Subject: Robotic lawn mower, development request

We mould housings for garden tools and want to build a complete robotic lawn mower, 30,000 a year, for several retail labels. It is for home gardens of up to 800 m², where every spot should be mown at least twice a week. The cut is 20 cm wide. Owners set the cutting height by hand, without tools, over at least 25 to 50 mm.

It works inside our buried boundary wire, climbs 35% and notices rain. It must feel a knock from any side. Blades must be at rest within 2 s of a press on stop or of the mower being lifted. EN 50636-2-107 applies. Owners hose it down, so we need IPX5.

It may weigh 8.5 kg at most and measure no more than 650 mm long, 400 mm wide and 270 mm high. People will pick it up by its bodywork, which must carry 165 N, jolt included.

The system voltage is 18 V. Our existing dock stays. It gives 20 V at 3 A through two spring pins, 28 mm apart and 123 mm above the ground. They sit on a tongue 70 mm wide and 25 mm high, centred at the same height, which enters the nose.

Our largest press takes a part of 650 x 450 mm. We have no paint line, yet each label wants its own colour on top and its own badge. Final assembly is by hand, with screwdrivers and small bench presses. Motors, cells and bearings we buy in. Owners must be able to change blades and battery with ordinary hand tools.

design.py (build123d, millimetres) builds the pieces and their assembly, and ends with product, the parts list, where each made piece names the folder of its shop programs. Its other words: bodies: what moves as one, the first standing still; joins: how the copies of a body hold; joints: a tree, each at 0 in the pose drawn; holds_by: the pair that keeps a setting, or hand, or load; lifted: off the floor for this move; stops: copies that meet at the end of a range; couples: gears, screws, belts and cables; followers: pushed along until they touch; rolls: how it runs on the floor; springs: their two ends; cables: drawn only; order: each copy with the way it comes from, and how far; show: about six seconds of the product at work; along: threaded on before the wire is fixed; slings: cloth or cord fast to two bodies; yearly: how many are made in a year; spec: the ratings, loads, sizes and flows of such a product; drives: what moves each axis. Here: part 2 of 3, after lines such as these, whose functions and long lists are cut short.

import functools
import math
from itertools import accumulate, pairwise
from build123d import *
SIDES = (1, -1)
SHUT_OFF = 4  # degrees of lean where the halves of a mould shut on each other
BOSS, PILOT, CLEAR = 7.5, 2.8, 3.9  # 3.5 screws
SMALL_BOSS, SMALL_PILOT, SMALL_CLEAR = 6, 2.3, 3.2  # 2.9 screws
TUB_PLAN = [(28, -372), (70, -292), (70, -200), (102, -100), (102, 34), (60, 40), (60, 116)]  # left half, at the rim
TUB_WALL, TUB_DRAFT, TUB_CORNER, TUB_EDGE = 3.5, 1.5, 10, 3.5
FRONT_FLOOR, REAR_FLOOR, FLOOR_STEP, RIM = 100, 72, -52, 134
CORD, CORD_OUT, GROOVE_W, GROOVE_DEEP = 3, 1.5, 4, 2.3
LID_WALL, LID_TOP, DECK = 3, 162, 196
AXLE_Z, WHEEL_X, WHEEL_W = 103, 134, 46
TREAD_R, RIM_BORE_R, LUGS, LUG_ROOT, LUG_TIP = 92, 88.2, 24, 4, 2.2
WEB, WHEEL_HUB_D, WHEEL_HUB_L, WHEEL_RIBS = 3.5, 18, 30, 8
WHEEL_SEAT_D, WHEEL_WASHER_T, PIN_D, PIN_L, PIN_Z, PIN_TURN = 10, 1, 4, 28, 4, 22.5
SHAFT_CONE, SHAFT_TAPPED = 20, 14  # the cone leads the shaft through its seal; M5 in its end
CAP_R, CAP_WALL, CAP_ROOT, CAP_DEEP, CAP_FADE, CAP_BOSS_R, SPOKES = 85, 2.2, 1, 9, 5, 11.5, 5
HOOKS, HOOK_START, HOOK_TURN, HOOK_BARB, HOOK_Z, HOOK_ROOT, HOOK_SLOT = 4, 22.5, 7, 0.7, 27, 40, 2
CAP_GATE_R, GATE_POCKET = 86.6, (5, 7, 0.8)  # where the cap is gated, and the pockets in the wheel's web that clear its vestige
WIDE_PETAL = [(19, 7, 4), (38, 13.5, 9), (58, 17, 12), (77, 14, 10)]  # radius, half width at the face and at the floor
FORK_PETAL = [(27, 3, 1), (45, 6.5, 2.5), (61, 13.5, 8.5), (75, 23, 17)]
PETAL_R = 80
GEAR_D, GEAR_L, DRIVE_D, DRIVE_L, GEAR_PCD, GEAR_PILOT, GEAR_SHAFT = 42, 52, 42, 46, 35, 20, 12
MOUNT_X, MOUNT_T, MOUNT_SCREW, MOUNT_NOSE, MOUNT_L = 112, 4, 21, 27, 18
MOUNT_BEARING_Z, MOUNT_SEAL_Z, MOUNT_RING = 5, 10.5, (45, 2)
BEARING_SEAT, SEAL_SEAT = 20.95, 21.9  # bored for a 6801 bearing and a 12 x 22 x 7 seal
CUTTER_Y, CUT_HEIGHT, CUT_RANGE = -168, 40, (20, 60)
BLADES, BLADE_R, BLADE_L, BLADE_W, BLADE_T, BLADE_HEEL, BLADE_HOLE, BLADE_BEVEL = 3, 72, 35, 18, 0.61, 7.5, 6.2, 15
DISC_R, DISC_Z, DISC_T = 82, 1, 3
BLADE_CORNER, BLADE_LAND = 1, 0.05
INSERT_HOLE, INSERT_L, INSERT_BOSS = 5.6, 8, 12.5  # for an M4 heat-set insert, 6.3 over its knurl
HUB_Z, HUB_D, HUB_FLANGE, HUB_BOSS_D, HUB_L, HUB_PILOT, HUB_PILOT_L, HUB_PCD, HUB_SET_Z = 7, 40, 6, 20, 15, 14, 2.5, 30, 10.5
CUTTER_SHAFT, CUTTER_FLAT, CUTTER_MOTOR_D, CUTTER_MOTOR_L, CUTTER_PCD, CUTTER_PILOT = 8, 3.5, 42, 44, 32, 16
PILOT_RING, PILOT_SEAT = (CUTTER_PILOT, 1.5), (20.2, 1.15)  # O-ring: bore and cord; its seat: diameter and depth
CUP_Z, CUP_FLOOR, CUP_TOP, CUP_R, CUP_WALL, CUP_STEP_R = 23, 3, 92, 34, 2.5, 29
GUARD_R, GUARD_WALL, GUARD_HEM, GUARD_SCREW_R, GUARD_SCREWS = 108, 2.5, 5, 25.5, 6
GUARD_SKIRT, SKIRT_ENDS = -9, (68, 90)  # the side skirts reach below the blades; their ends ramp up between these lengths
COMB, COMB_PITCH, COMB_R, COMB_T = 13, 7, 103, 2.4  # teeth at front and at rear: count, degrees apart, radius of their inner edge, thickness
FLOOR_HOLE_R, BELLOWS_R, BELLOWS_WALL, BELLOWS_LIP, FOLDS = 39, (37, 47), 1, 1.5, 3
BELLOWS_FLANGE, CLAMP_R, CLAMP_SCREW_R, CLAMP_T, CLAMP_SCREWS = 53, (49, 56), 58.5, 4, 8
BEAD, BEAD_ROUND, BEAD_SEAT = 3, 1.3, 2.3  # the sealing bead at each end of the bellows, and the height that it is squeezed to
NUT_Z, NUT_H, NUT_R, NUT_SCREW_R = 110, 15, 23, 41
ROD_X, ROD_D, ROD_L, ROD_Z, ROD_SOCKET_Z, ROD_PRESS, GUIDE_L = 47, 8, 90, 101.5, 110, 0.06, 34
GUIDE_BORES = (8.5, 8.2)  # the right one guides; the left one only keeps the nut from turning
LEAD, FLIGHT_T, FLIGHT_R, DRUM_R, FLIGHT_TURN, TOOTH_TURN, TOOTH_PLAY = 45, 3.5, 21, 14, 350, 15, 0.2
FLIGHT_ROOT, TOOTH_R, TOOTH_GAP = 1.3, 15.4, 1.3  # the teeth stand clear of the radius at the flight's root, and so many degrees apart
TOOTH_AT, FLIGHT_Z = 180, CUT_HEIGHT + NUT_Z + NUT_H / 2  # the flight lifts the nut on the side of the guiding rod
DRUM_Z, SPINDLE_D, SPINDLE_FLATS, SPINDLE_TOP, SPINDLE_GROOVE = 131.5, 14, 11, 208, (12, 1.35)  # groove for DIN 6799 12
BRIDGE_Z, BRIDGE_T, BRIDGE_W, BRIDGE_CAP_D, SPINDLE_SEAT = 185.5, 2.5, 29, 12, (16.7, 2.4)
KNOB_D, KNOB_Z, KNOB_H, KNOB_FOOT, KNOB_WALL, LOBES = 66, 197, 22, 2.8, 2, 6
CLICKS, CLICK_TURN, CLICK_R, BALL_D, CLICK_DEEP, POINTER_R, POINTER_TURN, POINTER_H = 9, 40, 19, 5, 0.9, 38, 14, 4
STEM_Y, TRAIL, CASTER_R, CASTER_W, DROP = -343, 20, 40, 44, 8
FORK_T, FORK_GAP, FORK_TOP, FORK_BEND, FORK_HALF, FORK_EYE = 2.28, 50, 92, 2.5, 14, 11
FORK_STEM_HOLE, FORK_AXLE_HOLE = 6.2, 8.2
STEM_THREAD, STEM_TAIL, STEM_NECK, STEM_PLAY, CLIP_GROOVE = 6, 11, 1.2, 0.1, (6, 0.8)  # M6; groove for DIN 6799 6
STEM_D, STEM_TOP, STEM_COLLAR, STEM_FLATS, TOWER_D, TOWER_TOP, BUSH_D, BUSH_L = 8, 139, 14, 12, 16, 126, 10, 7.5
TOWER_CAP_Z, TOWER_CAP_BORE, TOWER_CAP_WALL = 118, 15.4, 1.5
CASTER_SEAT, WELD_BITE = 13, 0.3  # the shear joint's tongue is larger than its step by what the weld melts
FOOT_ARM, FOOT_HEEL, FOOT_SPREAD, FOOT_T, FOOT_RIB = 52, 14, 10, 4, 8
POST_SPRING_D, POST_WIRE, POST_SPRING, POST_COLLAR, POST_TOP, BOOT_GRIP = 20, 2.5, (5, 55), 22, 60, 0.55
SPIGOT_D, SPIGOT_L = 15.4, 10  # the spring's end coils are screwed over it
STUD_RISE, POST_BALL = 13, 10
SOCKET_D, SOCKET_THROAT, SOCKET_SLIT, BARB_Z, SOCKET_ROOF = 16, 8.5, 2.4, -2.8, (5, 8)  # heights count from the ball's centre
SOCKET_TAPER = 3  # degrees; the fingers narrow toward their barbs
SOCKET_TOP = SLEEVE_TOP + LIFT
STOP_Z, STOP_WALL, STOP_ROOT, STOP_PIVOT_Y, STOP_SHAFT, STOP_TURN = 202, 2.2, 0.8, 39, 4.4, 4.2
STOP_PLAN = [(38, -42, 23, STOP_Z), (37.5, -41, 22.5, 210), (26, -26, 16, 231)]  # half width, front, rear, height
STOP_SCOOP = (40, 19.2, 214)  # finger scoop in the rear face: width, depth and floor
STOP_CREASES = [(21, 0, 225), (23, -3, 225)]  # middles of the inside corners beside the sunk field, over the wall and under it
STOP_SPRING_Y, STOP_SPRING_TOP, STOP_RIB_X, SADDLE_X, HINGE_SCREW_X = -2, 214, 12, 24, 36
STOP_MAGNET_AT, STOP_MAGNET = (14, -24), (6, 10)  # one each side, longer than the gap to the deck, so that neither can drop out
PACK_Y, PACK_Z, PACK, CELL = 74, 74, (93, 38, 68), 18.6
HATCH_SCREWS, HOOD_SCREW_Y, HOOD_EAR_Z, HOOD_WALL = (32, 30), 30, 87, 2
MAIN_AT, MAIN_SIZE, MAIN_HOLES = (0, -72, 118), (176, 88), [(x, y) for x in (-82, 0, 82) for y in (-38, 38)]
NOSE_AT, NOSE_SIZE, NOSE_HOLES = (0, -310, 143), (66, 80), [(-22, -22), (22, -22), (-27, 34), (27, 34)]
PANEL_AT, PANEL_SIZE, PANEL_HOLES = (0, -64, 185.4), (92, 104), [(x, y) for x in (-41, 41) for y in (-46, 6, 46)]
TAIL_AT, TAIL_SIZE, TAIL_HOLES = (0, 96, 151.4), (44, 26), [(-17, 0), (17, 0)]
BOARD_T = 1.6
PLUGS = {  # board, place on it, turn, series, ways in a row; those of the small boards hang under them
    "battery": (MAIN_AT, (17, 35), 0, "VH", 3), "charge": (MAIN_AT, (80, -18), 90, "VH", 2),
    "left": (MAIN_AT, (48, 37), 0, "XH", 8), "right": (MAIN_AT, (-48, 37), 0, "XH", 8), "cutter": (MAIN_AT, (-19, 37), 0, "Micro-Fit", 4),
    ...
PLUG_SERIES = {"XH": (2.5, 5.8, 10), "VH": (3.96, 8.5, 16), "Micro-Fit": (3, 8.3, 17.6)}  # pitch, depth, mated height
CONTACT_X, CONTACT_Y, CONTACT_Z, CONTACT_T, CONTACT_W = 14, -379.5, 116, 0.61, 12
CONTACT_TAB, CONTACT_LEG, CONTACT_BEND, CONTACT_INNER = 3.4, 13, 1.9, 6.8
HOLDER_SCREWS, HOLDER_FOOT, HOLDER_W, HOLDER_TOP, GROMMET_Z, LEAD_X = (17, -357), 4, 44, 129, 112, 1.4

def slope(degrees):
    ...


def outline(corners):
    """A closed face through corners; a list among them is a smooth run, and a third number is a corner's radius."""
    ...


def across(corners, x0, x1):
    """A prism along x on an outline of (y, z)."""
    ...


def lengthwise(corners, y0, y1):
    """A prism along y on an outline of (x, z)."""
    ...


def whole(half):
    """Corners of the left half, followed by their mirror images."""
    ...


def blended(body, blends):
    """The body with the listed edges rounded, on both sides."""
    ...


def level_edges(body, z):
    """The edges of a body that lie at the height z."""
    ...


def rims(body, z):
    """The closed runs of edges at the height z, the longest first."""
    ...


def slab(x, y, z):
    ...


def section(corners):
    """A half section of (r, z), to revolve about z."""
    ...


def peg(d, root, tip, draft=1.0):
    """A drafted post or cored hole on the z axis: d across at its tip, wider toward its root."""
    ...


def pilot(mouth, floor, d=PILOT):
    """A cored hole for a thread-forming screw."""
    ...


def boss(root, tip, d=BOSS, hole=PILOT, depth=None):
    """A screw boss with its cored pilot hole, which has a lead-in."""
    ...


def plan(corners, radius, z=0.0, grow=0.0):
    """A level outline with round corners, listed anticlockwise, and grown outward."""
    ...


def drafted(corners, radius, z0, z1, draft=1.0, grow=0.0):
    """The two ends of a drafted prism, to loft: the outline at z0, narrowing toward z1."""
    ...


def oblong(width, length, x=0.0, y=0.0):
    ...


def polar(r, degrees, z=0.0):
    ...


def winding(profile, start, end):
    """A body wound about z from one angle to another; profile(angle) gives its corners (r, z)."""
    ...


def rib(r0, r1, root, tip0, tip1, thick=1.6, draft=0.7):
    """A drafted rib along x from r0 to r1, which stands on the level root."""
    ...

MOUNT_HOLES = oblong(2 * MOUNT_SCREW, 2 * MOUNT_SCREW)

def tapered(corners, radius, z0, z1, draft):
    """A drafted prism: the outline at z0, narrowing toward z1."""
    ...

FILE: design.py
def stop_body(wall):
    """The stop button's cap; with a wall, the room under it."""
    with BuildPart() as body:
        levels = [(half - wall * k, nose + wall * k, tail - wall * k, z + lift) for (half, nose, tail, z), k, lift in zip(STOP_PLAN, (1, 1, 1.2), (-wall, -wall / 4, 0))]
        loft([plan(oblong(2 * half, tail - nose, y=(nose + tail) / 2), 3.5 - wall, z) for half, nose, tail, z in levels], ruled=True)
        top, nose = STOP_PLAN[2][3] - wall, STOP_PLAN[2][1]
        add(across([(-60, 240), (-60, top - 1), (nose + 3, top - 0.5), (40, top - 11), (40, 240)], -50, 50), mode=Mode.SUBTRACT)
        brow = [(nose - 4, top - 7), (nose + 3, top - 3.2), (nose + 12, top - 3.2)]
        field = across([(-60, 240), (-60, top - 40), brow, (40, top - 12.5), (40, 240)], -50, 50)
        add(field & lengthwise(whole([(14 + wall, 205), (26 + wall, 241)]), -60, 60), mode=Mode.SUBTRACT)
        width, y, z = STOP_SCOOP
        add(tapered(oblong(width + 2 * wall, 20, y=y + 10 - wall), 2.5 + wall, z - wall, 240, -3), mode=Mode.SUBTRACT)
        fillet(body.edges(Select.NEW) if wall else level_edges(body, z).sort_by(Axis.Y)[:1], STOP_WALL / 2)
    return blended(body.part, [(STOP_WALL / 2, [STOP_CREASES[bool(wall)]])])


def make_stop_button():
    with BuildPart() as button:
        add(stop_body(0))
        with BuildPart(mode=Mode.SUBTRACT):
            add(stop_body(STOP_WALL))
            with Locations((0, STOP_SPRING_Y)):  # spring seat
                add(Solid.revolve(section([(2.4, 232), (5.4, 232), (5.1, STOP_SPRING_TOP), (3.9, STOP_SPRING_TOP), (3.8, STOP_SPRING_TOP - 3), (2.7, STOP_SPRING_TOP - 3)]), 360, Axis.Z), mode=Mode.SUBTRACT)
            with Locations(*whole([STOP_MAGNET_AT])):  # magnet seats
                r, ledge = STOP_MAGNET[0] / 2, STOP_Z + STOP_MAGNET[1]
                add(Solid.revolve(section([(r - 0.9, 232), (r + 1.8, 232), (r + 1.5, STOP_Z), (r + 0.15, STOP_Z), (r + 0.05, ledge), (r - 0.7, ledge)]), 360, Axis.Z), mode=Mode.SUBTRACT)
            with Locations(*whole([(STOP_RIB_X, 0)])):  # ribs from the roof to the tongue
                add(rib(-12, STOP_PLAN[0][2], 232, STOP_Z + 14, STOP_Z + 2, 1.2).rotate(Axis.Z, 90), mode=Mode.SUBTRACT)
        # hinge tongue with its ribs and shaft, and the heel that stops it rising
        tail = STOP_PLAN[0][2] - 2
        loft(drafted(oblong(2 * SADDLE_X - 4.8, STOP_PIVOT_Y + 14 - tail, y=(STOP_PIVOT_Y + 14 + tail) / 2), 1, STOP_Z, STOP_Z + 3), ruled=True)
        fillet(level_edges(button, STOP_Z + 3).sort_by_distance((0, tail, STOP_Z))[:1], STOP_WALL / 2)
        loft(drafted(oblong(30, 2.2, y=STOP_PIVOT_Y + 12), 0.8, STOP_Z + 1, DECK), ruled=True)
        fillet(button.edges(Select.NEW), STOP_ROOT)
        with Locations(*whole([(STOP_RIB_X, 0), (STOP_RIB_X / 3, 0)])):
            add(rib(tail + 0.5, STOP_PIVOT_Y + 12, STOP_Z + 1, STOP_Z - 3, DECK + 1, 2).rotate(Axis.Z, 90))
        fillet(button.edges(Select.NEW), STOP_ROOT)
        with Locations((0, STOP_PIVOT_Y, STOP_Z)):
            Cylinder(STOP_SHAFT / 2, 2 * SADDLE_X + 5, rotation=(0, 90, 0))
    return button.part


def make_hinge_cover():
    """Holds the stop button's shaft in its saddles; its origin is on the shaft's axis."""
    with BuildPart() as cover:
        loft(drafted(oblong(2 * HINGE_SCREW_X + 11, 12), 4, 4.5, 7, 2), ruled=True)
        for s in SIDES:
            loft(drafted(oblong(4, 10, s * SADDLE_X), 0.8, 5, 0), ruled=True)
            with Locations((s * HINGE_SCREW_X, 0)):
                add(peg(10, 5, 0))
                add(peg(6.2, 7, 3.5), mode=Mode.SUBTRACT)
                add(peg(SMALL_CLEAR, 4, 0), mode=Mode.SUBTRACT)
        Cylinder(STOP_SHAFT / 2 + 0.15, 2 * SADDLE_X + 6, rotation=(0, 90, 0), mode=Mode.SUBTRACT)
    return cover.part


# ---- Height setting

def sector(r0, r1, middle, turn, root, tip):
    """A lug between two radii; the knob's pointer and the lug on the deck end the knob's turn."""
    return Solid.revolve(section([(r0, root), (r1, root), (r1, tip), (r0, tip)]), turn, Axis.Z).rotate(Axis.Z, middle - turn / 2)


def lobed(r, z, flute=6, corner=1.5):
    """The knob's outline: round lobes with hollow flutes between them."""
    pitch, edges = 360 / LOBES, []
    for k in range(LOBES):
        a = -90 + k * pitch
        edges.append(Edge.make_three_point_arc(polar(r, a - 9, z), polar(r, a, z), polar(r, a + 9, z)))
        edges.append(Edge.make_three_point_arc(polar(r, a + 9, z), polar(r - flute, a + pitch / 2, z), polar(r, a + pitch - 9, z)))
    face = Face(Wire(edges))
    return face.fillet_2d(corner, face.vertices())


def spindle_key(root, tip, play=0.0):
    """The spindle's end with its two flats."""
    key = peg(SPINDLE_D - 0.6 + 2 * play, root, tip, 0.6)
    lean = slope(0.6) * abs(tip - root)
    key = (key & lengthwise(whole([(SPINDLE_FLATS / 2 + play + lean, root), (SPINDLE_FLATS / 2 + play, tip)]), -10, 10)).solid()
    return key.fillet(KNOB_WALL / 2 - 2 * play, level_edges(key, tip))


def make_knob():
    r, key = KNOB_D / 2, SPINDLE_TOP - KNOB_Z
    hub = peg(SPINDLE_D + 4.5, KNOB_H - 1, DECK - KNOB_Z + 0.2)
    ball_boss = peg(BALL_D + 3.4, KNOB_H - 1, DECK - KNOB_Z + 0.4).moved(Location(polar(CLICK_R, -90)))
    with BuildPart() as knob:
        revolve(section([(0, 0), (r + 2, 0), (r + 1.9, 1.8), (r + 0.8, KNOB_FOOT), (0, KNOB_FOOT)]), Axis.Z)
        loft([lobed(r - 0.3, 1), lobed(r - 0.8, KNOB_H - 5), lobed(r - 6.5, KNOB_H, 4.8)], ruled=True)
        fillet(rims(knob, KNOB_FOOT)[1], KNOB_WALL / 2)
        with BuildPart(mode=Mode.SUBTRACT) as room:
            loft([lobed(r - 0.3 - KNOB_WALL, -1), lobed(r - 0.8 - KNOB_WALL, KNOB_H - 6), lobed(r - 7.1, KNOB_H - KNOB_WALL - 0.4, 5)], ruled=True)
            add([hub, ball_boss], mode=Mode.SUBTRACT)
            fillet(level_edges(room, KNOB_H - 6) + level_edges(room, KNOB_H - KNOB_WALL - 0.4), KNOB_WALL / 2)
        add([hub, ball_boss])
        add(spindle_key(-1, key, 0.05), mode=Mode.SUBTRACT)
        add(peg(15, KNOB_H, key + 2.5), mode=Mode.SUBTRACT)
        fillet(level_edges(knob, key + 2.5), KNOB_WALL / 2)
        add(peg(CLEAR, key + 3, key - 1), mode=Mode.SUBTRACT)
        with Locations(polar(CLICK_R, -90)):
            add(peg(BALL_D + 0.15, -1, KNOB_H - 3, 0.5), mode=Mode.SUBTRACT)
        add(sector(r - 1.5, POINTER_R, -90, POINTER_TURN, 0, POINTER_H))
        with PolarLocations(0, LOBES, start_angle=-60):  # grip notches in the crown
            loft_ends = [plan([(11, -1), (19, -2.6), (19, 2.6), (11, 1)], 0.8, KNOB_H - depth, grow) for depth, grow in ((0.9, 0), (-0.1, 0.5))]
            add(Solid.make_loft([end.outer_wire() for end in loft_ends], ruled=True), mode=Mode.SUBTRACT)
    return knob.part


def make_knob_cap():
    """A soft plug, 4% larger than the hole over the knob's screw."""
    with BuildPart() as cap:
        revolve(section([(0, 4.3), (6.2, 4.3), (6.3, 0), (7.2, 0), (7.85, 1), (7.95, 5.6), (7.3, 6), (0, 6)]), Axis.Z)
    return cap.part


FLIGHT_ENDS = (TOOTH_AT - FLIGHT_TURN / 2, TOOTH_AT + FLIGHT_TURN / 2)
DRUM_TOP, SPINDLE_CLIP_Z = BRIDGE_Z - 0.2, BRIDGE_Z + BRIDGE_T


def flight_z(angle):
    """The middle of the height screw's flight; the angle counts from +x."""
    return FLIGHT_Z + LEAD * (angle - TOOTH_AT) / 360


def make_height_screw():
    t, top, (root, width) = FLIGHT_T / 2, DRUM_TOP, SPINDLE_GROOVE

    def wall(angle, flight=True):
        """The drum tapers both ways from the flight."""
        z = flight_z(angle)
        middle = [(DRUM_R, z - t, FLIGHT_ROOT), (FLIGHT_R, z - t), (FLIGHT_R, z + t), (DRUM_R, z + t, FLIGHT_ROOT)] if flight else [(DRUM_R, z - t), (DRUM_R, z + t)]
        return [(DRUM_R - 2, DRUM_Z), (DRUM_R - slope(0.7) * (z - DRUM_Z), DRUM_Z), *middle, (DRUM_R - slope(0.7) * (top - z), top), (DRUM_R - 2, top)]

    with BuildPart() as screw:
        revolve(section([(DRUM_R - 2.6, DRUM_Z), (DRUM_R - 1, DRUM_Z), (DRUM_R - 1.5, top), (SPINDLE_D / 2, top), (SPINDLE_D / 2 - 0.1, DECK), (0, DECK), (0, DECK - 2), (3.8, DECK - 2, 1.3), (4, top - 2.8), (DRUM_R - 3.2, top - 2.8, 1.3)]), Axis.Z)
        revolve(section(oblong(2, width, root / 2 + 1, SPINDLE_CLIP_Z + width / 2 - 0.05)), Axis.Z, mode=Mode.SUBTRACT)
        add(winding(wall, *FLIGHT_ENDS))
        add(Solid.make_loft([Wire.make_polygon([polar(r, a, z) for r, z in wall(a, flight=False)]) for a in FLIGHT_ENDS], ruled=True))
        add(spindle_key(DECK, SPINDLE_TOP))
        add(pilot(SPINDLE_TOP, DECK + 0.5), mode=Mode.SUBTRACT)
    return screw.part


def nut_tooth(side):
    """The tooth over (1) or under (-1) the flight; they stand side by side, so that the mould opens straight."""
    def profile(angle):
        z = flight_z(angle) - CUT_HEIGHT - NUT_Z + side * (FLIGHT_T / 2 + TOOTH_PLAY)
        return [(TOOTH_R, z), (NUT_R + 1.5, z), (NUT_R + 1.5, z + side * 5.2), (TOOTH_R, z + side * 3.2)]
    return winding(profile, *sorted((TOOTH_AT - side * TOOTH_GAP / 2, TOOTH_AT - side * TOOTH_TURN)))


def make_height_nut():
    with BuildPart() as nut:
        revolve(section([(NUT_R + 0.15, 0), (NUT_R + 9, 0), (NUT_R + 8.9, 3), (NUT_R + 3, 3), (NUT_R + 2.7, NUT_H), (NUT_R + 0.15, NUT_H), (NUT_R, NUT_H / 2)]), Axis.Z)
        for a in (45, 135):
            loft([end.rotate(Axis.Z, a) for end in drafted(oblong(2 * NUT_SCREW_R + 11, 11), 5, 0, 3, 2)], ruled=True)
        loft(drafted(oblong(2 * ROD_X, 12), 1, 0, 3, 2), ruled=True)
        add(peg(2 * NUT_R + 0.1, -1, 4, 0.6), mode=Mode.SUBTRACT)
        with PolarLocations(0, 2):
            add(rib(NUT_R + 1.5, ROD_X - 5, 2, NUT_H - 1, NUT_H - 1, 2))
        for s, bore in zip(SIDES, GUIDE_BORES):
            r, low = bore / 2, NUT_H - GUIDE_L
            with Locations((s * ROD_X, 0)):
                add(Solid.revolve(section([(0, low), (6.7, low), (6.9, 0), (6.6, NUT_H), (0, NUT_H)]), 360, Axis.Z))
                add(Solid.revolve(section([(0, low), (r + 0.5, low), (r, low + 0.8), (r, NUT_H), (0, NUT_H)]), 360, Axis.Z), mode=Mode.SUBTRACT)
        with PolarLocations(NUT_SCREW_R, 4, start_angle=45):
            add(peg(CLEAR, 3, 0), mode=Mode.SUBTRACT)
        add([nut_tooth(s) for s in SIDES])
    return nut.part


def make_height_bridge():
    """Sits on the two guide rods and carries the height screw by its clip; its origin is in its underside."""
    half, end, rod = BRIDGE_W / 2, BRIDGE_CAP_D / 2 + 2, ROD_Z + ROD_L - BRIDGE_Z
    r, top = (ROD_D - ROD_PRESS) / 2, DECK - LID_WALL - 0.2 - BRIDGE_Z
    with BuildPart() as bridge:
        loft(drafted(whole([(ROD_X - 16, -half), (ROD_X + end, -end + 1), (ROD_X + end, end - 1), (ROD_X - 16, half)]), 5, 0, BRIDGE_T, 2), ruled=True)
        with Locations(*[(0, s * (half - 1.4)) for s in SIDES]):
            add(rib(18 - ROD_X, ROD_X - 18, 1, top - 0.5, top - 0.5, 1.8))
        with Locations(*whole([(ROD_X, 0)])):
            add(Solid.revolve(section([(0, 1), (BRIDGE_CAP_D / 2 + 0.07, 1), (BRIDGE_CAP_D / 2, top - 0.7), (BRIDGE_CAP_D / 2 - 0.7, top), (0, top)]), 360, Axis.Z))
            add(Solid.revolve(section([(0, 0), (r + 0.5, 0), (r, 0.7), (r, rod), (0, rod)]), 360, Axis.Z), mode=Mode.SUBTRACT)
        add(peg(SPINDLE_D + 0.3, 0, BRIDGE_T), mode=Mode.SUBTRACT)
    return bridge.part


# ---- Cutter

def make_motor_cup():
    floor, low = CUP_Z + CUP_FLOOR, CUP_R - slope(1) * (CUP_TOP - CUP_Z)
    lip = CUP_Z + BEAD_SEAT
    with BuildPart() as cup:
        revolve(section([(0, CUP_Z), (CUP_STEP_R, CUP_Z), (CUP_STEP_R, lip), (low, lip), (CUP_R, CUP_TOP - 3, CUP_WALL / 2), (CUP_R + 3, CUP_TOP - 3), (CUP_R + 3.1, CUP_TOP), (0, CUP_TOP)]), Axis.Z)
        for a in (45, 135):
            loft([end.rotate(Axis.Z, a) for end in drafted(oblong(2 * NUT_SCREW_R + 11, 11), 5, CUP_TOP, CUP_TOP - 3, 2)], ruled=True)
        revolve(section([(0, floor), (low - CUP_WALL - 5, floor, CUP_WALL / 2), (low - CUP_WALL, floor + 3, CUP_WALL / 2), (CUP_R - CUP_WALL, CUP_TOP), (0, CUP_TOP)]), Axis.Z, mode=Mode.SUBTRACT)
        with PolarLocations(NUT_SCREW_R, 4, start_angle=45):
            add(boss(CUP_TOP - 1, NUT_Z, depth=11.5))
            add(peg(3.2, CUP_TOP - 3, NUT_Z - 14), mode=Mode.SUBTRACT)
        with PolarLocations(GUARD_SCREW_R, GUARD_SCREWS, start_angle=30):
            add(peg(BOSS - 0.5, floor - 0.5, CUP_Z + 13))
            add(pilot(CUP_Z, CUP_Z + 11.3), mode=Mode.SUBTRACT)
        add(peg(CUTTER_PILOT + 0.1, floor, CUP_Z), mode=Mode.SUBTRACT)
        add(peg(PILOT_SEAT[0], floor, floor - PILOT_SEAT[1]), mode=Mode.SUBTRACT)
        with PolarLocations(CUTTER_PCD / 2, 4, start_angle=45):
            add(peg(3.4, floor, CUP_Z), mode=Mode.SUBTRACT)
        r = HUB_BOSS_D / 2 + 0.8  # labyrinth round the hub
        revolve(section([(r, CUP_Z + 1), (r + 1.3, CUP_Z + 1), (r + 1.2, CUP_Z - 2.8), (r + 0.1, CUP_Z - 2.8)]), Axis.Z)
    return cup.part


def make_bellows():
    """As it stands at the cutting height drawn; the bead of its lip is clamped under the motor cup, and that of its flange under the chassis floor."""
    low, floor, (inner, outer), w = CUP_Z + BELLOWS_LIP, FRONT_FLOOR - CUT_HEIGHT, BELLOWS_R, BELLOWS_WALL
    rise = (floor - 3.5 - low) / (2 * FOLDS)
    folds = [((inner, outer)[k % 2], low + 0.6 + k * rise) for k in range(2 * FOLDS + 1)]
    lip, rim = CUP_STEP_R - BOOT_GRIP - 0.1 + BEAD / 2, BELLOWS_FLANGE - BEAD / 2  # the middles of the two beads
    flange = [(inner + 1.2 * w, floor - BELLOWS_LIP), (rim, floor - BELLOWS_LIP), (rim, floor), (inner - 1.2 * w, floor)]
    with BuildPart() as bellows:
        revolve(section([(lip, CUP_Z), (inner + w, CUP_Z), *[(r + 1.2 * w, z) for r, z in folds], *flange, *[(r - 1.2 * w, z) for r, z in reversed(folds)], (inner - 2, low), (lip, low)]), Axis.Z)
        with BuildSketch(Plane.XZ):
            with Locations((lip, CUP_Z + BEAD_SEAT / 2), (rim, floor - BEAD_SEAT / 2)):
                RectangleRounded(BEAD, BEAD, BEAD_ROUND)
        revolve(axis=Axis.Z)
    return bellows.part


def make_clamp_ring():
    """Squeezes the bead of the bellows' flange; its origin is in the face that bears on the chassis floor."""
    (inner, outer), seat = CLAMP_R, BELLOWS_FLANGE + 0.5
    with BuildPart() as ring:
        add(peg(2 * outer, 0, -CLAMP_T, 2))
        with PolarLocations(CLAMP_SCREW_R, CLAMP_SCREWS, start_angle=180 / CLAMP_SCREWS):
            add(tapered([(-6, -11), (5, -4.5), (5, 4.5), (-6, 11)], 3, 0, -CLAMP_T, 2))
            add(peg(CLEAR, 0, -CLAMP_T), mode=Mode.SUBTRACT)
        revolve(section([(0, 0), (seat + 0.05, 0), (seat, -BEAD_SEAT), (inner + 0.1, -BEAD_SEAT), (inner, -CLAMP_T), (0, -CLAMP_T)]), Axis.Z, mode=Mode.SUBTRACT)
    return ring.part


@functools.cache
def under_guard():
    """The room under the guard's roof, and all that lies below its hem, less the teeth that comb the grass at front and rear."""
    under, r, (flat, end) = CUP_Z - GUARD_WALL, GUARD_R - GUARD_WALL, SKIRT_ENDS
    room = Solid.revolve(section([(0, under), (55, under), (r - 6.5, under - 3), (r - 1, under - 7), (r, GUARD_HEM), (r + 0.4, GUARD_SKIRT - 1), (0, GUARD_SKIRT - 1)]), 360, Axis.Z)
    teeth = [rib(COMB_R, GUARD_R + 2, CUP_Z, GUARD_SKIRT - 2, GUARD_SKIRT - 2, COMB_T).rotate(Axis.Z, s * 90 + COMB_PITCH * (k - COMB // 2)) for s in SIDES for k in range(COMB)]
    return room.fuse(across(whole([(flat, GUARD_SKIRT), (end, GUARD_HEM), (150, GUARD_HEM), (150, -50)]), -150, 150)).cut(*teeth)


def make_blade_guard():
    under, r = CUP_Z - GUARD_WALL, GUARD_R
    with BuildPart() as guard:
        revolve(section([(HUB_D / 2 + 1, GUARD_SKIRT), (r + 0.4, GUARD_SKIRT), (r, GUARD_HEM), (r - 1, under - 5.6), (r - 8, CUP_Z - 3), (55, CUP_Z), (HUB_D / 2 + 1.1, CUP_Z), (HUB_D / 2 + 1, under)]), Axis.Z)
        add(under_guard(), mode=Mode.SUBTRACT)
        with PolarLocations(0, 12):
            add(lengthwise([(54, CUP_Z - 1), (r - 10, CUP_Z - 4), (r - 10, CUP_Z - 2), (54, CUP_Z + 1.5)], -0.7, 0.7))
        with PolarLocations(GUARD_SCREW_R, GUARD_SCREWS, start_angle=30):
            add(peg(CLEAR, CUP_Z, under), mode=Mode.SUBTRACT)
    return guard.part


def make_disc_hub():
    """Its origin is in the face that the disc is screwed to."""
    r = CUTTER_SHAFT / 2
    with BuildPart() as hub:
        revolve(section([(r, -HUB_PILOT_L), (HUB_PILOT / 2 - 0.5, -HUB_PILOT_L), (HUB_PILOT / 2, 0.5 - HUB_PILOT_L), (HUB_PILOT / 2, 0), (HUB_D / 2, 0), (HUB_D / 2, HUB_FLANGE - 0.5), (HUB_D / 2 - 0.5, HUB_FLANGE), (HUB_BOSS_D / 2, HUB_FLANGE), (HUB_BOSS_D / 2, HUB_L - 0.5), (HUB_BOSS_D / 2 - 0.5, HUB_L), (r + 0.5, HUB_L), (r, HUB_L - 0.5)]), Axis.Z)
        with PolarLocations(HUB_PCD / 2, 4, start_angle=45):
            Cylinder(2, 2 * HUB_FLANGE, mode=Mode.SUBTRACT)  # M4
        with Locations((0, -HUB_BOSS_D / 2, HUB_SET_Z)):
            Cylinder(2, HUB_BOSS_D - 2, rotation=(90, 0, 0), mode=Mode.SUBTRACT)  # M4
    return hub.part


def make_blade_disc():
    top, seat = DISC_Z + DISC_T, HUB_Z - DISC_T
    with BuildPart() as disc:
        revolve(section([(HUB_PILOT / 2 + 0.05, seat), (24, seat), (36, DISC_Z), (DISC_R - 2, DISC_Z), (DISC_R - 0.1, DISC_Z + 2), (DISC_R, top + 3), (DISC_R - 2, top + 3), (DISC_R - 2.6, top), (36.4, top), (24.4, HUB_Z), (HUB_PILOT / 2 + 0.1, HUB_Z)]), Axis.Z)
        with PolarLocations(0, 2 * BLADES):
            add(rib(36, DISC_R - 1.5, top - 1, top + 2.5, top + 2.5))
        with PolarLocations(BLADE_R, BLADES):
            add(peg(INSERT_BOSS, top - 1, DISC_Z + INSERT_L + 3.5))
            add(peg(INSERT_HOLE, DISC_Z, DISC_Z + INSERT_L + 1.5, 0), mode=Mode.SUBTRACT)
        with PolarLocations(HUB_PCD / 2, 4, start_angle=45):
            add(peg(4.4, HUB_Z, seat), mode=Mode.SUBTRACT)
    return disc.part


def make_blade():
    """Its origin is the pivot; both long edges are ground, so that it cuts either way."""
    rise = BLADE_W / 2 * slope(BLADE_BEVEL)
    with BuildPart() as blade:
        with BuildSketch():
            with Locations((BLADE_L / 2 - BLADE_HEEL, 0)):
                RectangleRounded(BLADE_L, BLADE_W, BLADE_CORNER)
            Circle(BLADE_HOLE / 2, mode=Mode.SUBTRACT)
        extrude(amount=BLADE_T)
        add(across([(-BLADE_W, BLADE_LAND - rise), (BLADE_W, BLADE_LAND - rise), (0, BLADE_LAND + rise)], -BLADE_L, BLADE_L), mode=Mode.INTERSECT)
    return blade.part

# ---- Drive

def make_motor_mount():
    """Its origin is in the face that the gearbox and the chassis bear on."""
    ring_r, seal = sum(MOUNT_RING) / 2, MOUNT_SEAL_Z
    with BuildPart() as mount:
        loft(drafted(oblong(2 * MOUNT_SCREW + 13, 2 * MOUNT_SCREW + 11), 6, 0, MOUNT_T, 2), ruled=True)
        add(peg(MOUNT_NOSE - 0.4, MOUNT_T - 1, MOUNT_L, 0.7).rotate(Axis.Z, 45))
        with PolarLocations(0, 4, start_angle=45):
            add(rib(12, 24, MOUNT_T - 1, MOUNT_L - 1, MOUNT_T + 0.5, 2))
        seats = [(BEARING_SEAT / 2, MOUNT_BEARING_Z), (BEARING_SEAT / 2, seal), (SEAL_SEAT / 2, seal), (SEAL_SEAT / 2, MOUNT_L - 0.5), (SEAL_SEAT / 2 + 0.5, MOUNT_L)]
        revolve(section([(0, 0), (GEAR_PILOT / 2 + 0.4, 0), (GEAR_PILOT / 2 + 0.05, 0.5), (GEAR_PILOT / 2 + 0.05, 2.3), (9, 2.3), (9, MOUNT_BEARING_Z), *seats, (0, MOUNT_L)]), Axis.Z, mode=Mode.SUBTRACT)
        revolve(section([(ring_r - 1.35, 0), (ring_r + 1.35, 0), (ring_r + 1.3, 1.5), (ring_r - 1.3, 1.5)]), Axis.Z, mode=Mode.SUBTRACT)
        with PolarLocations(GEAR_PCD / 2, 4):
            add(peg(4.4, MOUNT_T, 0), mode=Mode.SUBTRACT)
        with Locations(*MOUNT_HOLES):
            add(peg(CLEAR, MOUNT_T, 0), mode=Mode.SUBTRACT)
    return mount.part


def lug(middle, edge):
    """One tread lug, from the wheel's middle plane to its edge."""
    def end(z, tip, thinner):
        root, top = LUG_ROOT / 2 - thinner, LUG_TIP / 2 - thinner
        return Wire.make_polygon([(TREAD_R - 2, -root, z), (tip, -top, z), (tip, top, z), (TREAD_R - 2, root, z)])
    shoulder = edge + math.copysign(4, middle - edge)
    return Solid.make_loft([end(middle, AXLE_Z, 0), end(shoulder, AXLE_Z - 0.4, 0.25), end(edge, AXLE_Z - 5, 0.3)], ruled=True)


HOOK_ANGLES = [HOOK_START + 360 * k / HOOKS for k in range(HOOKS)]


def hook_pockets():
    """Pockets in the rim for the hub cap's hooks; they are open to the wheel's inner side, where a screwdriver frees the hooks."""
    r, half = RIM_BORE_R, RIM_BORE_R * slope(HOOK_TURN) / 2 + 1
    web = WHEEL_W / 2 - 1  # over the web, their open side and their flanks lean for the shut-off
    lean = slope(SHUT_OFF) * (HOOK_Z - web)
    ends = [plan(oblong(5.4, 2 * half, r - 1.5), 0.8, HOOK_Z), *drafted(oblong(5.4 + 1.2 * lean, 2 * (half + lean), r - 1.5 - 0.4 * lean), 0.8, web, -1, -0.6)]
    return [Solid.make_loft([end.outer_wire() for end in ends], ruled=True).rotate(Axis.Z, a) for a in HOOK_ANGLES]


def gate_pockets():
    """Shallow pockets in the web; whichever way the hub cap is snapped in, one of them clears the vestige of its gate."""
    (width, length, deep), web = GATE_POCKET, WHEEL_W / 2
    pocket = tapered(oblong(width, length, RIM_BORE_R - 0.4 - width / 2), 1.5, web, web - deep, 5)
    return [pocket.rotate(Axis.Z, a - HOOK_START) for a in HOOK_ANGLES]


def make_drive_wheel():
    mid, bore, hub, r = WHEEL_W / 2, WHEEL_SEAT_D / 2 + 0.05, WHEEL_HUB_D / 2, RIM_BORE_R
    with BuildPart() as wheel:
        revolve(section([(bore + 0.5, 0), (hub - 0.3, 0), (hub, mid - WEB), (r - 0.2, mid - WEB), (r + 0.2, 0), (TREAD_R - 0.6, 0), (TREAD_R - 0.2, mid - 1), (TREAD_R + 2.5, mid - 0.8), (TREAD_R + 2.6, mid), (TREAD_R + 2.5, mid + 0.8), (TREAD_R - 0.2, mid + 1), (TREAD_R - 0.6, WHEEL_W), (r + 0.2, WHEEL_W), (r - 0.1, mid), (hub, mid), (hub - 0.2, WHEEL_HUB_L), (bore, WHEEL_HUB_L), (bore, 0.7)]), Axis.Z)
        with PolarLocations(0, LUGS):
            add(lug(mid, WHEEL_W))
        with PolarLocations(0, LUGS, start_angle=180 / LUGS):
            add(lug(mid, 0))
        with PolarLocations(0, WHEEL_RIBS):
            add(rib(hub - 1.5, r + 1, mid - WEB + 1, 2, 8, 1.8))
        ring = PIN_L / 2  # the wheel slides over the shaft's cross pin, which drives the hub, and a ring round it, in an open slot
        revolve(section([(ring - 2.5, mid - 2), (ring + 0.7, mid - 2), (ring + 0.4, 0), (ring - 2.2, 0)]), Axis.Z)
        r, seat = PIN_D / 2, PIN_Z + PIN_D / 2
        add(across(whole([(r + 0.6, 0), (r + 0.08, 1), (r + 0.02, seat)]), -ring - 1, ring + 1).rotate(Axis.Z, PIN_TURN), mode=Mode.SUBTRACT)
        add(hook_pockets(), mode=Mode.SUBTRACT)
        add(gate_pockets(), mode=Mode.SUBTRACT)
    return wheel.part


def petal(rows, wall):
    """A recess between two spokes of the hub cap; with a wall, its back."""
    ends = []
    for column, z, inward, rise in ((1, WHEEL_W + 0.5, 0, 0), (2, WHEEL_W - CAP_DEEP - wall, 2, slope(CAP_FADE))):
        side = [Vector(row[0], row[column] + wall * (1.15 if column == 1 else 0.7)) for row in rows]
        side[0] += Vector(inward - wall)
        r = PETAL_R - inward + wall
        side[-1] = Vector(math.sqrt(r ** 2 - side[-1].Y ** 2), side[-1].Y)
        *side, crest = [Vector(p.X, p.Y, z + rise * p.X) for p in (*side, Vector(r))]
        other = [Vector(p.X, -p.Y, p.Z) for p in reversed(side)]
        steps = range(len(side))
        ends.append(Wire([Edge.make_spline(side, parameters=steps), Edge.make_three_point_arc(side[-1], crest, other[0]), Edge.make_spline(other, parameters=steps), Edge.make_line(other[-1], side[0])]))
    return Solid.make_loft(ends, ruled=True)


def recess(rows):
    """A recess as it shows, its floor rounded into its walls."""
    body = petal(rows, 0)
    return body.fillet(CAP_ROOT, body.faces().filter_by(GeomType.PLANE).sort_by(Axis.Z)[0].edges())


def recess_back(rows, roof):
    """The back of a recess, rounded into the roof that it hangs from."""
    body = petal(rows, CAP_WALL)
    body = body.fillet(2 * CAP_ROOT, [edge for edge in body.edges() if edge.bounding_box().min.Z < roof < edge.bounding_box().max.Z])
    body = body.fuse(slab((0, 2 * CAP_R), (-CAP_R, CAP_R), (roof, WHEEL_W + 1))).solid()
    return body.fillet(CAP_ROOT, rims(body, roof)[1])


CAP_CREST = HOOK_Z - 0.7  # of the hooks' barbs


def hook_slot(r0, r1, mouth):
    """The slot beside a hook: round at the hook's root, its flanks and ends leaning for the shut-off."""
    slot = rib(r0, r1, mouth, HOOK_ROOT, HOOK_ROOT, HOOK_SLOT, SHUT_OFF)
    return slot.fillet(0.45 * HOOK_SLOT, slot.edges().group_by(Axis.Z)[-1].sort_by(SortBy.LENGTH)[-2:])


@functools.cache
def cap_room():
    """The room behind the hub cap, with the slots that free its hooks."""
    face, mid, r, w = WHEEL_W, WHEEL_W / 2, RIM_BORE_R - 0.3, CAP_WALL
    roof = face - w - 0.6
    with BuildPart() as room:
        revolve(section([(0, roof), (CAP_R - w, roof), (r - w - 0.3, face - 5), (r - w, mid - 1), (0, mid - 1)]), Axis.Z)
        for rows, start in ((FORK_PETAL, 0), (WIDE_PETAL, 180 / SPOKES)):
            with PolarLocations(0, SPOKES, start_angle=start):
                add(recess_back(rows, roof), mode=Mode.SUBTRACT)
        with Locations(*[Rotation(0, 0, a + s * (HOOK_TURN / 2 + 1.5)) for a in HOOK_ANGLES for s in SIDES]):
            add(hook_slot(r - w - 2, r + 2.5, mid - 1))
    return room.part


def make_hub_cap():
    face, mid, r = WHEEL_W, WHEEL_W / 2, RIM_BORE_R - 0.3
    tip, ledge = RIM_BORE_R + HOOK_BARB, HOOK_Z - 0.2
    barb = Solid.revolve(section([(r - 1, mid + 0.2), (r - 0.2, mid + 0.2), (tip, CAP_CREST), (tip, ledge), (r - 1, ledge)]), HOOK_TURN, Axis.Z)
    with BuildPart() as cap:
        revolve(section([(0, face), (CAP_BOSS_R - 0.7, face), (CAP_BOSS_R, face - 1), (CAP_BOSS_R + 1.3, face - 1), (CAP_BOSS_R + 3, face), (CAP_R - 1, face), (CAP_R - 0.1, face - 0.6), (CAP_R, face - 2.5), (r - 0.3, face - 2.5), (r, CAP_CREST), (r - 0.4, mid), (0, mid)]), Axis.Z)
        for rows, start in ((FORK_PETAL, 0), (WIDE_PETAL, 180 / SPOKES)):
            with PolarLocations(0, SPOKES, start_angle=start):
                add(recess(rows), mode=Mode.SUBTRACT)
        add(cap_room(), mode=Mode.SUBTRACT)
        with PolarLocations(0, HOOKS, start_angle=HOOK_START - HOOK_TURN / 2):
            add(barb)
    return cap.part


def make_trim_ring():
    with BuildPart() as ring:
        inner, outer = CAP_R + 0.3, RIM_BORE_R - 0.4
        revolve(section([(inner, 0), (outer, 0), (outer - 0.1, 2.2), (outer - 0.7, 2.8), (inner + 0.7, 2.8), (inner + 0.1, 2.2)]), Axis.Z)
    return ring.part


# ---- Caster

def make_caster_half():
    """Two are welded rim to rim; z runs outward along the axle."""
    r, w, seat, step = CASTER_R, CASTER_W / 2, CASTER_SEAT, CASTER_R - 1.5
    with BuildPart() as half:
        revolve(section([[(r, 0), (r - 0.8, 8), (r - 3.5, 16), (r - 10, w)], (20, w), (17, seat + 7), (11.4, seat + 7), (11.02, seat + 6.5), (10.955, seat), (9.2, seat), (9, 0), (11.4, 0), (11.7, seat - 3), (13.5, seat - 2), (13.7, seat + 4.5), (17.8, seat + 4.5), (20.8, w - 2.6), [(r - 10.8, w - 2.6), (r - 5.8, 14.6), (r - 3.4, 7.5), (r - 2.7, 0)]]), Axis.Z)
        tongue = section([(r - 2.6, 0.5), (step + WELD_BITE, 0.5), (step + WELD_BITE, -0.8), (step - 0.1, -1.2), (r - 2.6, -1.2)])
        revolve(tongue.rotate(Axis.Z, -85), Axis.Z, 170)  # shear joint: the tongue of one half enters the step of the other
        add(sector(r - 4, step, 180, 174, -1, 1.3), mode=Mode.SUBTRACT)
    return half.part


def make_caster_fork():
    """Its origin is on the stem's axis, in the top of the crown."""
    gap, t, leg = FORK_GAP / 2, FORK_T, fork_leg()
    with BuildPart() as fork:
        with BuildSketch(Plane.XZ):
            with Locations((0, -50)):
                RectangleRounded(2 * (gap + t), 100, FORK_BEND + t)
            with Locations((0, -50 - t)):
                RectangleRounded(2 * gap, 100, FORK_BEND, mode=Mode.SUBTRACT)
        extrude(amount=50, both=True)
        with BuildSketch(Plane.YZ) as side:
            add(outline([(-FORK_HALF, 1), *leg, (FORK_HALF, 1)]))
            fillet(side.vertices().group_by(Axis.Y)[0], FORK_EYE)
            with Locations((TRAIL, CASTER_R - FORK_TOP)):
                Circle(FORK_AXLE_HOLE / 2, mode=Mode.SUBTRACT)
        extrude(amount=40, both=True, mode=Mode.INTERSECT)
        Cylinder(FORK_STEM_HOLE / 2, 10, mode=Mode.SUBTRACT)
    return fork.part


def fork_leg():
    """Knees and toes of a fork leg, as (y, z), before the toes are rounded to its eye."""
    knee, toe = -FORK_T - FORK_BEND - 3, CASTER_R - FORK_TOP - FORK_EYE
    return [(-FORK_HALF, knee), (TRAIL - 8, toe), (TRAIL + 18, toe), (FORK_HALF, knee)]


CLIP_Z = TOWER_TOP + 1 + DROP
STEM_UPPER = [(r, z - FORK_TOP) for r, z in (
    (STEM_COLLAR / 2 - 0.4, FORK_TOP), (STEM_COLLAR / 2, FORK_TOP + 0.4), (STEM_COLLAR / 2, FRONT_FLOOR - 1.4), (STEM_COLLAR / 2 - 0.4, FRONT_FLOOR - 1),
    (STEM_D / 2 - STEM_PLAY, FRONT_FLOOR - 1), (STEM_D / 2 - STEM_PLAY, STEM_TOP - 2.5), (STEM_D / 2 - 0.5, STEM_TOP - 2), (0, STEM_TOP - 2))]


def make_caster_stem():
    """Its origin is in the shoulder that bears on the fork."""
    r, clip, (root, width) = STEM_THREAD / 2, CLIP_Z - FORK_TOP, CLIP_GROOVE
    with BuildPart() as stem:
        revolve(section([(0, -STEM_TAIL), (r - 0.6, -STEM_TAIL), (r, 0.6 - STEM_TAIL), (r, 0), *STEM_UPPER]), Axis.Z)
        revolve(section(oblong(2, width, root / 2 + 1, clip + width / 2)), Axis.Z, mode=Mode.SUBTRACT)
        with BuildSketch(Plane.XY.offset(-STEM_TAIL)):  # flats to hold it by while its nut is tightened
            RegularPolygon(STEM_FLATS / 2, 6, major_radius=False)
        extrude(amount=STEM_TOP, mode=Mode.INTERSECT)
    return stem.part


def make_tower_cap():
    """Shuts the caster's tower against water; the nose board stands too close over it for it to come off."""
    r, w, top = TOWER_CAP_BORE / 2, TOWER_CAP_WALL, STEM_TOP + 1.2 - TOWER_CAP_Z
    with BuildPart() as cap:
        revolve(section([(r + 0.8, 0), (r + w + 0.4, 0), (r + w, top), (r + w - 1.2, top + 1.2), (0, top + 1.2), (0, top), (r - 0.8, top), (r - 0.15, top - 0.8), (r + 0.1, 1)]), Axis.Z)
    return cap.part


# ---- Shell posts

def make_post_foot():
    r, low = SPIGOT_D / 2, POST_SPRING[0]
    collar, heel, half = POST_COLLAR / 2, -FOOT_ARM - FOOT_HEEL, FOOT_SPREAD + 7
    shape = [(heel, -half), (-FOOT_ARM + 12, -half), (15, -14), (15, 14), (-FOOT_ARM + 12, half), (heel, half)]
    with BuildPart() as foot:
        loft(drafted(shape, 6, 0, -FOOT_T, 2), ruled=True)
        revolve(section([(0, -1), (collar + 0.1, -1), (collar, low), (r, low), (r - 0.1, low + SPIGOT_L - 1), (r - 0.8, low + SPIGOT_L), (0, low + SPIGOT_L)]), Axis.Z)
        revolve(section([(0, -FOOT_T), (collar - 2.9, -FOOT_T), (collar - 3.1, low - 3), (r - 3, low - 3), (r - 3.2, low + SPIGOT_L - 2.5), (0, low + SPIGOT_L - 2.5)]), Axis.Z, mode=Mode.SUBTRACT)
        with Locations(*[(-FOOT_ARM, s * FOOT_SPREAD) for s in SIDES]):
            add(peg(CLEAR, 0, -FOOT_T), mode=Mode.SUBTRACT)
        deep = -FOOT_T - FOOT_RIB  # the ribs are deepest between the screws
        with Locations((0, 4), (0, -4)):
            add(rib(heel + 2, 0.5 - FOOT_ARM, 1 - FOOT_T, -FOOT_T - 1, deep, 3))
            add(rib(-0.5 - FOOT_ARM, -collar + 1, 1 - FOOT_T, deep, -FOOT_T - 3, 3))
    return foot.part


def make_post_head():
    """Its ribs plug the spring's upper end, and the ball stud forms its thread in the bore; its origin is in its top."""
    low, collar = POST_SPRING[1] - POST_TOP, POST_COLLAR / 2
    r, end = SPIGOT_D / 2, low - SPIGOT_L
    spigot = Solid.revolve(section([(0, 0), (r, 0), (r, end + 1.5), (r - 0.8, end + 0.5), (0, end + 0.5)]), 360, Axis.Z)
    with BuildPart() as head:
        revolve(section([(2.56, 0), (5.7, 0), (5.8, low + 2.5), (collar - 2, low + 2.5), (collar - 1.9, 0), (collar + 0.1, 0), (collar, low), (5.7, low), (5.5, end), (2.4, end)]), Axis.Z)
        with PolarLocations(0, 6):
            add(rib(4.5, collar - 2, low + 1, end, end, 1.8) & spigot)
    return head.part


def make_post_boot():
    r, ribs = POST_COLLAR / 2 - BOOT_GRIP, 9
    rise = (POST_TOP - 10) / (2 * ribs)
    folds = [(r + 2 + 3 * (k % 2), 5 + k * rise) for k in range(2 * ribs + 1)]
    with BuildPart() as boot:
        revolve(section([(r, 0), (r + 2, 0), *[(x + 0.8, z) for x, z in folds], (r + 2, POST_TOP), (r, POST_TOP), (r, POST_TOP - 4.5), *[(x - 0.8, z) for x, z in reversed(folds)], (r, 4.5)]), Axis.Z)
    return boot.part


def make_ball_socket():
    """Four fingers snap under the ball; windows over their barbs let the mould open straight. Its origin is the ball's centre."""
    r, ball, throat, (roof, top) = SOCKET_D / 2, POST_BALL / 2, SOCKET_THROAT / 2, SOCKET_ROOF
    with BuildPart() as socket:
        revolve(section([(throat, BARB_Z), (throat + 0.02, BARB_Z - 0.5), (r - 1.7, BARB_Z - 3), (r - 0.12, BARB_Z - 3), (r, roof), (r - 0.05, top), (ball + 0.2, top), (ball + 0.1, -1.1)]), Axis.Z)
        for a in (0, 90):
            add(rib(-r - 1, r + 1, BARB_Z - 4, roof, roof, SOCKET_SLIT, SOCKET_TAPER).rotate(Axis.Z, a), mode=Mode.SUBTRACT)
            add(rib(-ball - 1, ball + 1, roof, top, top, SOCKET_SLIT).rotate(Axis.Z, a))
        add(boss(roof, SOCKET_TOP, BOSS - 0.3, depth=SOCKET_TOP - top + 0.5))
    return socket.part


# ---- Battery bay and charging contacts

def make_battery_bracket():
    """A hood over the pack; its origin is on the ground, under the pack's middle."""
    floor, top = REAR_FLOOR + TUB_WALL, PACK_Z + PACK[2] + 2
    bay = oblong(PACK[0] + 0.8, PACK[1] + 0.8)
    with BuildPart() as hood:
        loft(drafted(bay, 6, top + HOOD_WALL, HOOD_EAR_Z, -1, HOOD_WALL), ruled=True)
        fillet(level_edges(hood, top + HOOD_WALL), 1.5 * HOOD_WALL)
        loft(drafted(oblong(22, 2 * HOOD_SCREW_Y + 11), 5, HOOD_EAR_Z, HOOD_EAR_Z + 3, 2), ruled=True)
        fillet([edge for edge in level_edges(hood, HOOD_EAR_Z + 3) if edge.length > 20], HOOD_WALL / 2)
        with BuildPart(mode=Mode.SUBTRACT) as room:
            loft(drafted(bay, 6, top, floor, -1), ruled=True)
            fillet(level_edges(room, top), HOOD_WALL / 2)
        loft(drafted(oblong(26, 34), 4, top - 1, top + 3, -1), ruled=True, mode=Mode.SUBTRACT)  # the pack's plug and lead pass here
        with Locations(*[(0, s * HOOD_SCREW_Y) for s in SIDES]):
            add(peg(CLEAR, HOOD_EAR_Z + 3, HOOD_EAR_Z), mode=Mode.SUBTRACT)
    return hood.part


GASKET, GASKET_R, GASKET_W, GASKET_T, GASKET_SEAT = (PACK[0] + 6, PACK[1] + 6), 7, 3.5, 2, 1.4
PAD = (26, 30, 3)


def make_battery_cover():
    """Its origin is in the face that bears on the chassis."""
    with BuildPart() as cover:
        loft(drafted(oblong(PACK[0] + 19, 2 * HATCH_SCREWS[1] + 12), 8, 0, -3.2, 3), ruled=True)
        with BuildPart(mode=Mode.SUBTRACT):
            extrude(plan(oblong(*GASKET), GASKET_R, 0, GASKET_W + 0.6), GASKET_SEAT, dir=(0, 0, -1))
            extrude(plan(oblong(*GASKET), GASKET_R, 0, -0.6), GASKET_SEAT, dir=(0, 0, -1), mode=Mode.SUBTRACT)
        with BuildPart():  # lip that centres the cover and the pack
            loft(drafted(oblong(PACK[0] + 3.6, PACK[1] + 3.6), 6, -1, 7), ruled=True)
            loft(drafted(oblong(PACK[0] + 0.4, PACK[1] + 0.4), 4.6, -1, 7, -1), ruled=True, mode=Mode.SUBTRACT)
        with Locations(*[(0, s * CELL / 2) for s in SIDES]):
            add(rib(-PACK[0] / 2 - 0.8, PACK[0] / 2 + 0.8, -1, PACK_Z - REAR_FLOOR, PACK_Z - REAR_FLOOR, 1.8))
        with Locations(*oblong(2 * HATCH_SCREWS[0], 2 * HATCH_SCREWS[1])):
            add(peg(CLEAR, 0, -3.2), mode=Mode.SUBTRACT)
    return cover.part


def make_battery_gasket():
    with BuildPart() as gasket:
        extrude(plan(oblong(*GASKET), GASKET_R, 0, GASKET_W), GASKET_T, dir=(0, 0, 1))
        extrude(plan(oblong(*GASKET), GASKET_R), GASKET_T, dir=(0, 0, 1), mode=Mode.SUBTRACT)
    return gasket.part


def make_battery_pad():
    with BuildPart() as pad:
        extrude(plan(oblong(*PAD[:2]), 3), PAD[2], dir=(0, 0, 1))
    return pad.part


def under_holder():
    """The room under the holder's foot and under its two ledges."""
    low, back, front = FRONT_FLOOR - HOLDER_FOOT, CONTACT_Y + CONTACT_TAB + 0.2, CONTACT_Y - CONTACT_INNER
    return across([(-420, 60), (-320, 60), (-320, low), (back + slope(SHUT_OFF) * (CONTACT_Z - low), low), (back, CONTACT_Z), (front + 1.5, CONTACT_Z), (front - 0.5, CONTACT_Z + 2), (-420, CONTACT_Z + 2)], -60, 60)


def make_contact_holder():
    """Stands against the chassis nose, behind the docking slot; the contacts face forward."""
    low, deep, (screw_x, screw_y) = FRONT_FLOOR - HOLDER_FOOT, 2 * CONTACT_INNER + 0.4, HOLDER_SCREWS
    with BuildPart() as holder:
        loft(drafted(oblong(2 * screw_x + 14, 23, y=screw_y - 6), 3, low, FRONT_FLOOR, 2), ruled=True)
        loft(drafted(oblong(HOLDER_W, deep, y=CONTACT_Y + 0.2), 1, low, HOLDER_TOP, 0.7), ruled=True)
        add(under_holder(), mode=Mode.SUBTRACT)
        add(lengthwise(whole([(6.2, GROMMET_Z - 7), (6.6, HOLDER_TOP + 1)]), -400, -370), mode=Mode.SUBTRACT)  # gap for the grommet and the leads
        with BuildPart(mode=Mode.PRIVATE) as pocket:
            loft(drafted(oblong(CONTACT_W - 1, deep - 4), 1, HOLDER_TOP, CONTACT_Z + 2.5, 0.7), ruled=True)
            add(peg(SMALL_BOSS, CONTACT_Z, HOLDER_TOP - 1, 0.7), mode=Mode.SUBTRACT)
        with Locations(*whole([(CONTACT_X, CONTACT_Y)])):
            add(pocket.part, mode=Mode.SUBTRACT)
            add(pilot(CONTACT_Z, CONTACT_Z + 10, SMALL_PILOT), mode=Mode.SUBTRACT)
        with Locations(*whole([HOLDER_SCREWS])):
            add(peg(CLEAR, FRONT_FLOOR, low), mode=Mode.SUBTRACT)
    return holder.part


def make_charging_contact():
    """Its origin is under the screw hole."""
    t, inner = CONTACT_T, CONTACT_INNER
    with BuildPart() as contact:
        with BuildSketch(Plane.XZ):
            with Locations((inner + t - 30, t - 30)):
                RectangleRounded(60, 60, CONTACT_BEND + t)
            with Locations((inner - 30, -30)):
                RectangleRounded(60, 60, CONTACT_BEND, mode=Mode.SUBTRACT)
            add(outline([(-CONTACT_TAB, 2), (-CONTACT_TAB, -CONTACT_LEG), (20, -CONTACT_LEG), (20, 2)]), mode=Mode.INTERSECT)
        extrude(amount=CONTACT_W / 2, both=True)
        Cylinder(SMALL_CLEAR / 2, 4, mode=Mode.SUBTRACT)
    return contact.part


ELECTRODE = [(0, -10), (1.2, -10), (1.53, -9.6), (1.53, 0), (2.8, 0), (2.8, 1.6), (2.4, 2), (0, 2)]  # (r, z)


def make_rain_electrode():
    with BuildPart() as pin:
        revolve(section(ELECTRODE), Axis.Z)
    return pin.part


def bare_board(size, holes, power_plugs=()):
    with BuildPart() as board:
        with BuildSketch():
            Rectangle(*size)
            with Locations(*holes):
                Circle(SMALL_CLEAR / 2, mode=Mode.SUBTRACT)
            for _, place, turn, series, ways in (PLUGS[name] for name in power_plugs):
                with Locations(Location(place, turn)), GridLocations(PLUG_SERIES[series][0], 0, ways, 1):
                    Circle(0.85, mode=Mode.SUBTRACT)
        extrude(amount=BOARD_T)
    return board.part


def make_main_board():
    return bare_board(MAIN_SIZE, MAIN_HOLES, ("battery", "charge"))


def make_nose_board():
    return bare_board(NOSE_SIZE, NOSE_HOLES)


def make_panel_board():
    return bare_board(PANEL_SIZE, PANEL_HOLES)


def make_tail_board():
    return bare_board(TAIL_SIZE, TAIL_HOLES)


# ---- Springs

CLICK_BALL_Z = DECK + BALL_D / 2 - CLICK_DEEP
CLICK_SPRING = (4.8, 0.7, KNOB_Z + KNOB_H - 3 - CLICK_BALL_Z - 1.75)  # outside, wire, fitted length
STOP_SPRING = (10, 0.9, STOP_SPRING_TOP - DECK)


def sleeve(outside, bore, length):
    with BuildPart() as tube:
        with BuildSketch():
            Circle(outside / 2)
            Circle(bore / 2, mode=Mode.SUBTRACT)
        extrude(amount=length)
    return tube.part


def make_click_spring():
    outside, wire, length = CLICK_SPRING
    return sleeve(outside, outside - 2 * wire, length)


def make_stop_spring():
    outside, wire, length = STOP_SPRING
    return sleeve(outside, outside - 2 * wire, length)


# ---- Bought parts

def turned(corners):
    with BuildPart() as part:
        revolve(section(corners), Axis.Z)
    return part.part


def tapping_screw(d, length):
    head, high = 0.95 * d, 0.83 * d
    with BuildPart() as screw:
        revolve(section([(0, -length), (0.1 * d, -length), (d / 2, 0.8 * d - length), (d / 2, 0), (head, 0), (head, 0.55 * high), (0.68 * head, high), (0, high)]), Axis.Z)
        with Locations((0, 0, high)):
            Box(d, 0.22 * d, high, mode=Mode.SUBTRACT)
            Box(0.22 * d, d, high, mode=Mode.SUBTRACT)
    return screw.part


def socket_screw(d, length, head, high, key, crown=0.3, shoulder=None):
    shank = [(d / 2, -shoulder[1]), (shoulder[0] / 2, -shoulder[1]), (shoulder[0] / 2, 0)] if shoulder else [(d / 2, 0)]
    with BuildPart() as screw:
        revolve(section([(0, -length), (0.39 * d, -length), (d / 2, 0.11 * d - length), *shank, (head / 2, 0), (head / 2, high - crown), (head / 2 - crown, high), (0, high)]), Axis.Z)
        with BuildSketch(Plane.XY.offset(high)):
            RegularPolygon(key / 2, 6, major_radius=False)
        extrude(amount=-0.55 * high, mode=Mode.SUBTRACT)
    return screw.part


def lock_nut(d, flats, hexagon, high):
    with BuildPart() as nut:
        with BuildSketch():
            RegularPolygon(flats / 2, 6, major_radius=False)
        extrude(amount=hexagon)
        Cylinder(0.47 * flats, high, align=(Align.CENTER, Align.CENTER, Align.MIN))
        Cylinder(d / 2, 3 * high, mode=Mode.SUBTRACT)
    return nut.part


def make_set_screw():
    with BuildPart() as screw:
        revolve(section([(0, -6), (1.55, -6), (2, -5.5), (2, 0), (0, 0)]), Axis.Z)
        with BuildSketch():
            RegularPolygon(1, 6, major_radius=False)
        extrude(amount=-2.3, mode=Mode.SUBTRACT)
    return screw.part


def make_e_clip(groove, outside, thick):
    with BuildPart() as clip:
        with BuildSketch():
            Circle(outside / 2)
            Circle(groove / 2, mode=Mode.SUBTRACT)
            Polygon((0, -0.43 * groove), (outside, -0.63 * groove), (outside, 0.63 * groove), (0, 0.43 * groove), align=None, mode=Mode.SUBTRACT)
        extrude(amount=thick)
    return clip.part


def make_magnet(d, length):
    return turned([(0, 0), (d / 2, 0), (d / 2, length), (0, length)])


def make_wheel_pin():
    """As it sits, sprung together in its hole."""
    with BuildPart() as pin:
        with BuildSketch():
            Circle(PIN_D / 2 + 0.008)
            Circle(PIN_D / 2 - 0.8, mode=Mode.SUBTRACT)
            with Locations((PIN_D / 2, 0)):
                Rectangle(PIN_D, 0.4, mode=Mode.SUBTRACT)
        extrude(amount=PIN_L)
    return pin.part


def make_o_ring(bore, cord):
    with BuildPart() as ring:
        Torus((bore + cord) / 2, cord / 2)
    return ring.part


def make_ball():
    with BuildPart() as ball:
        Sphere(BALL_D / 2)
    return ball.part


def make_chassis_seal():
    path = plan(whole(TUB_PLAN), TUB_CORNER, 0, CORD_OUT).outer_wire()
    with BuildPart() as seal:
        with BuildSketch(Plane(path @ 0, z_dir=path % 0)):
            Circle(CORD / 2)
        sweep(path=path)
    return seal.part


def make_gearmotor_case():
    r, back = GEAR_D / 2, -GEAR_L - DRIVE_L
    with BuildPart() as case:
        revolve(section([(0, back), (DRIVE_D / 2 - 2, back), (DRIVE_D / 2 - 0.5, back + 1.5), (DRIVE_D / 2 - 0.5, -GEAR_L), (r, -GEAR_L), (r, -0.5), (r - 0.5, 0), (GEAR_PILOT / 2, 0), (GEAR_PILOT / 2, 2), (GEAR_SHAFT / 2 + 0.02, 2), (GEAR_SHAFT / 2 + 0.02, -18), (0, -18)]), Axis.Z)
        with PolarLocations(GEAR_PCD / 2, 4):
            Cylinder(2, 18, mode=Mode.SUBTRACT)
    return case.part


SHAFT_L = WHEEL_X - MOUNT_X + WHEEL_HUB_L  # from the gearbox's face


def make_gearmotor_shaft():
    wheel, r = WHEEL_X - MOUNT_X, WHEEL_SEAT_D / 2
    shoulder, end = MOUNT_L + 0.5, SHAFT_L
    cone = shoulder + (GEAR_SHAFT / 2 - r) / slope(SHAFT_CONE)
    with BuildPart() as shaft:
        revolve(section([(0, -18), (GEAR_SHAFT / 2, -18), (GEAR_SHAFT / 2, shoulder), (r, cone), (r, end - 0.7), (r - 0.7, end), (2.5, end), (2.5, end - SHAFT_TAPPED), (0, end - SHAFT_TAPPED)]), Axis.Z)
        with Locations(Location((0, 0, wheel + PIN_Z), (0, 0, PIN_TURN))):
            Cylinder(PIN_D / 2, 20, rotation=(0, 90, 0), mode=Mode.SUBTRACT)
    return shaft.part


def make_cutter_stator():
    r, top = CUTTER_MOTOR_D / 2, CUTTER_MOTOR_L
    with BuildPart() as stator:
        revolve(section([(5.02, -2), (CUTTER_PILOT / 2, -2), (CUTTER_PILOT / 2, 0), (r, 0), (r, top - 1), (r - 1, top), (0, top), (0, 36), (5.02, 36)]), Axis.Z)
        with PolarLocations(CUTTER_PCD / 2, 4, start_angle=45):
            Cylinder(1.5, 14, mode=Mode.SUBTRACT)
    return stator.part


SHAFT_END = HUB_Z - 1 - CUP_Z - CUP_FLOOR  # from the cutter motor's face
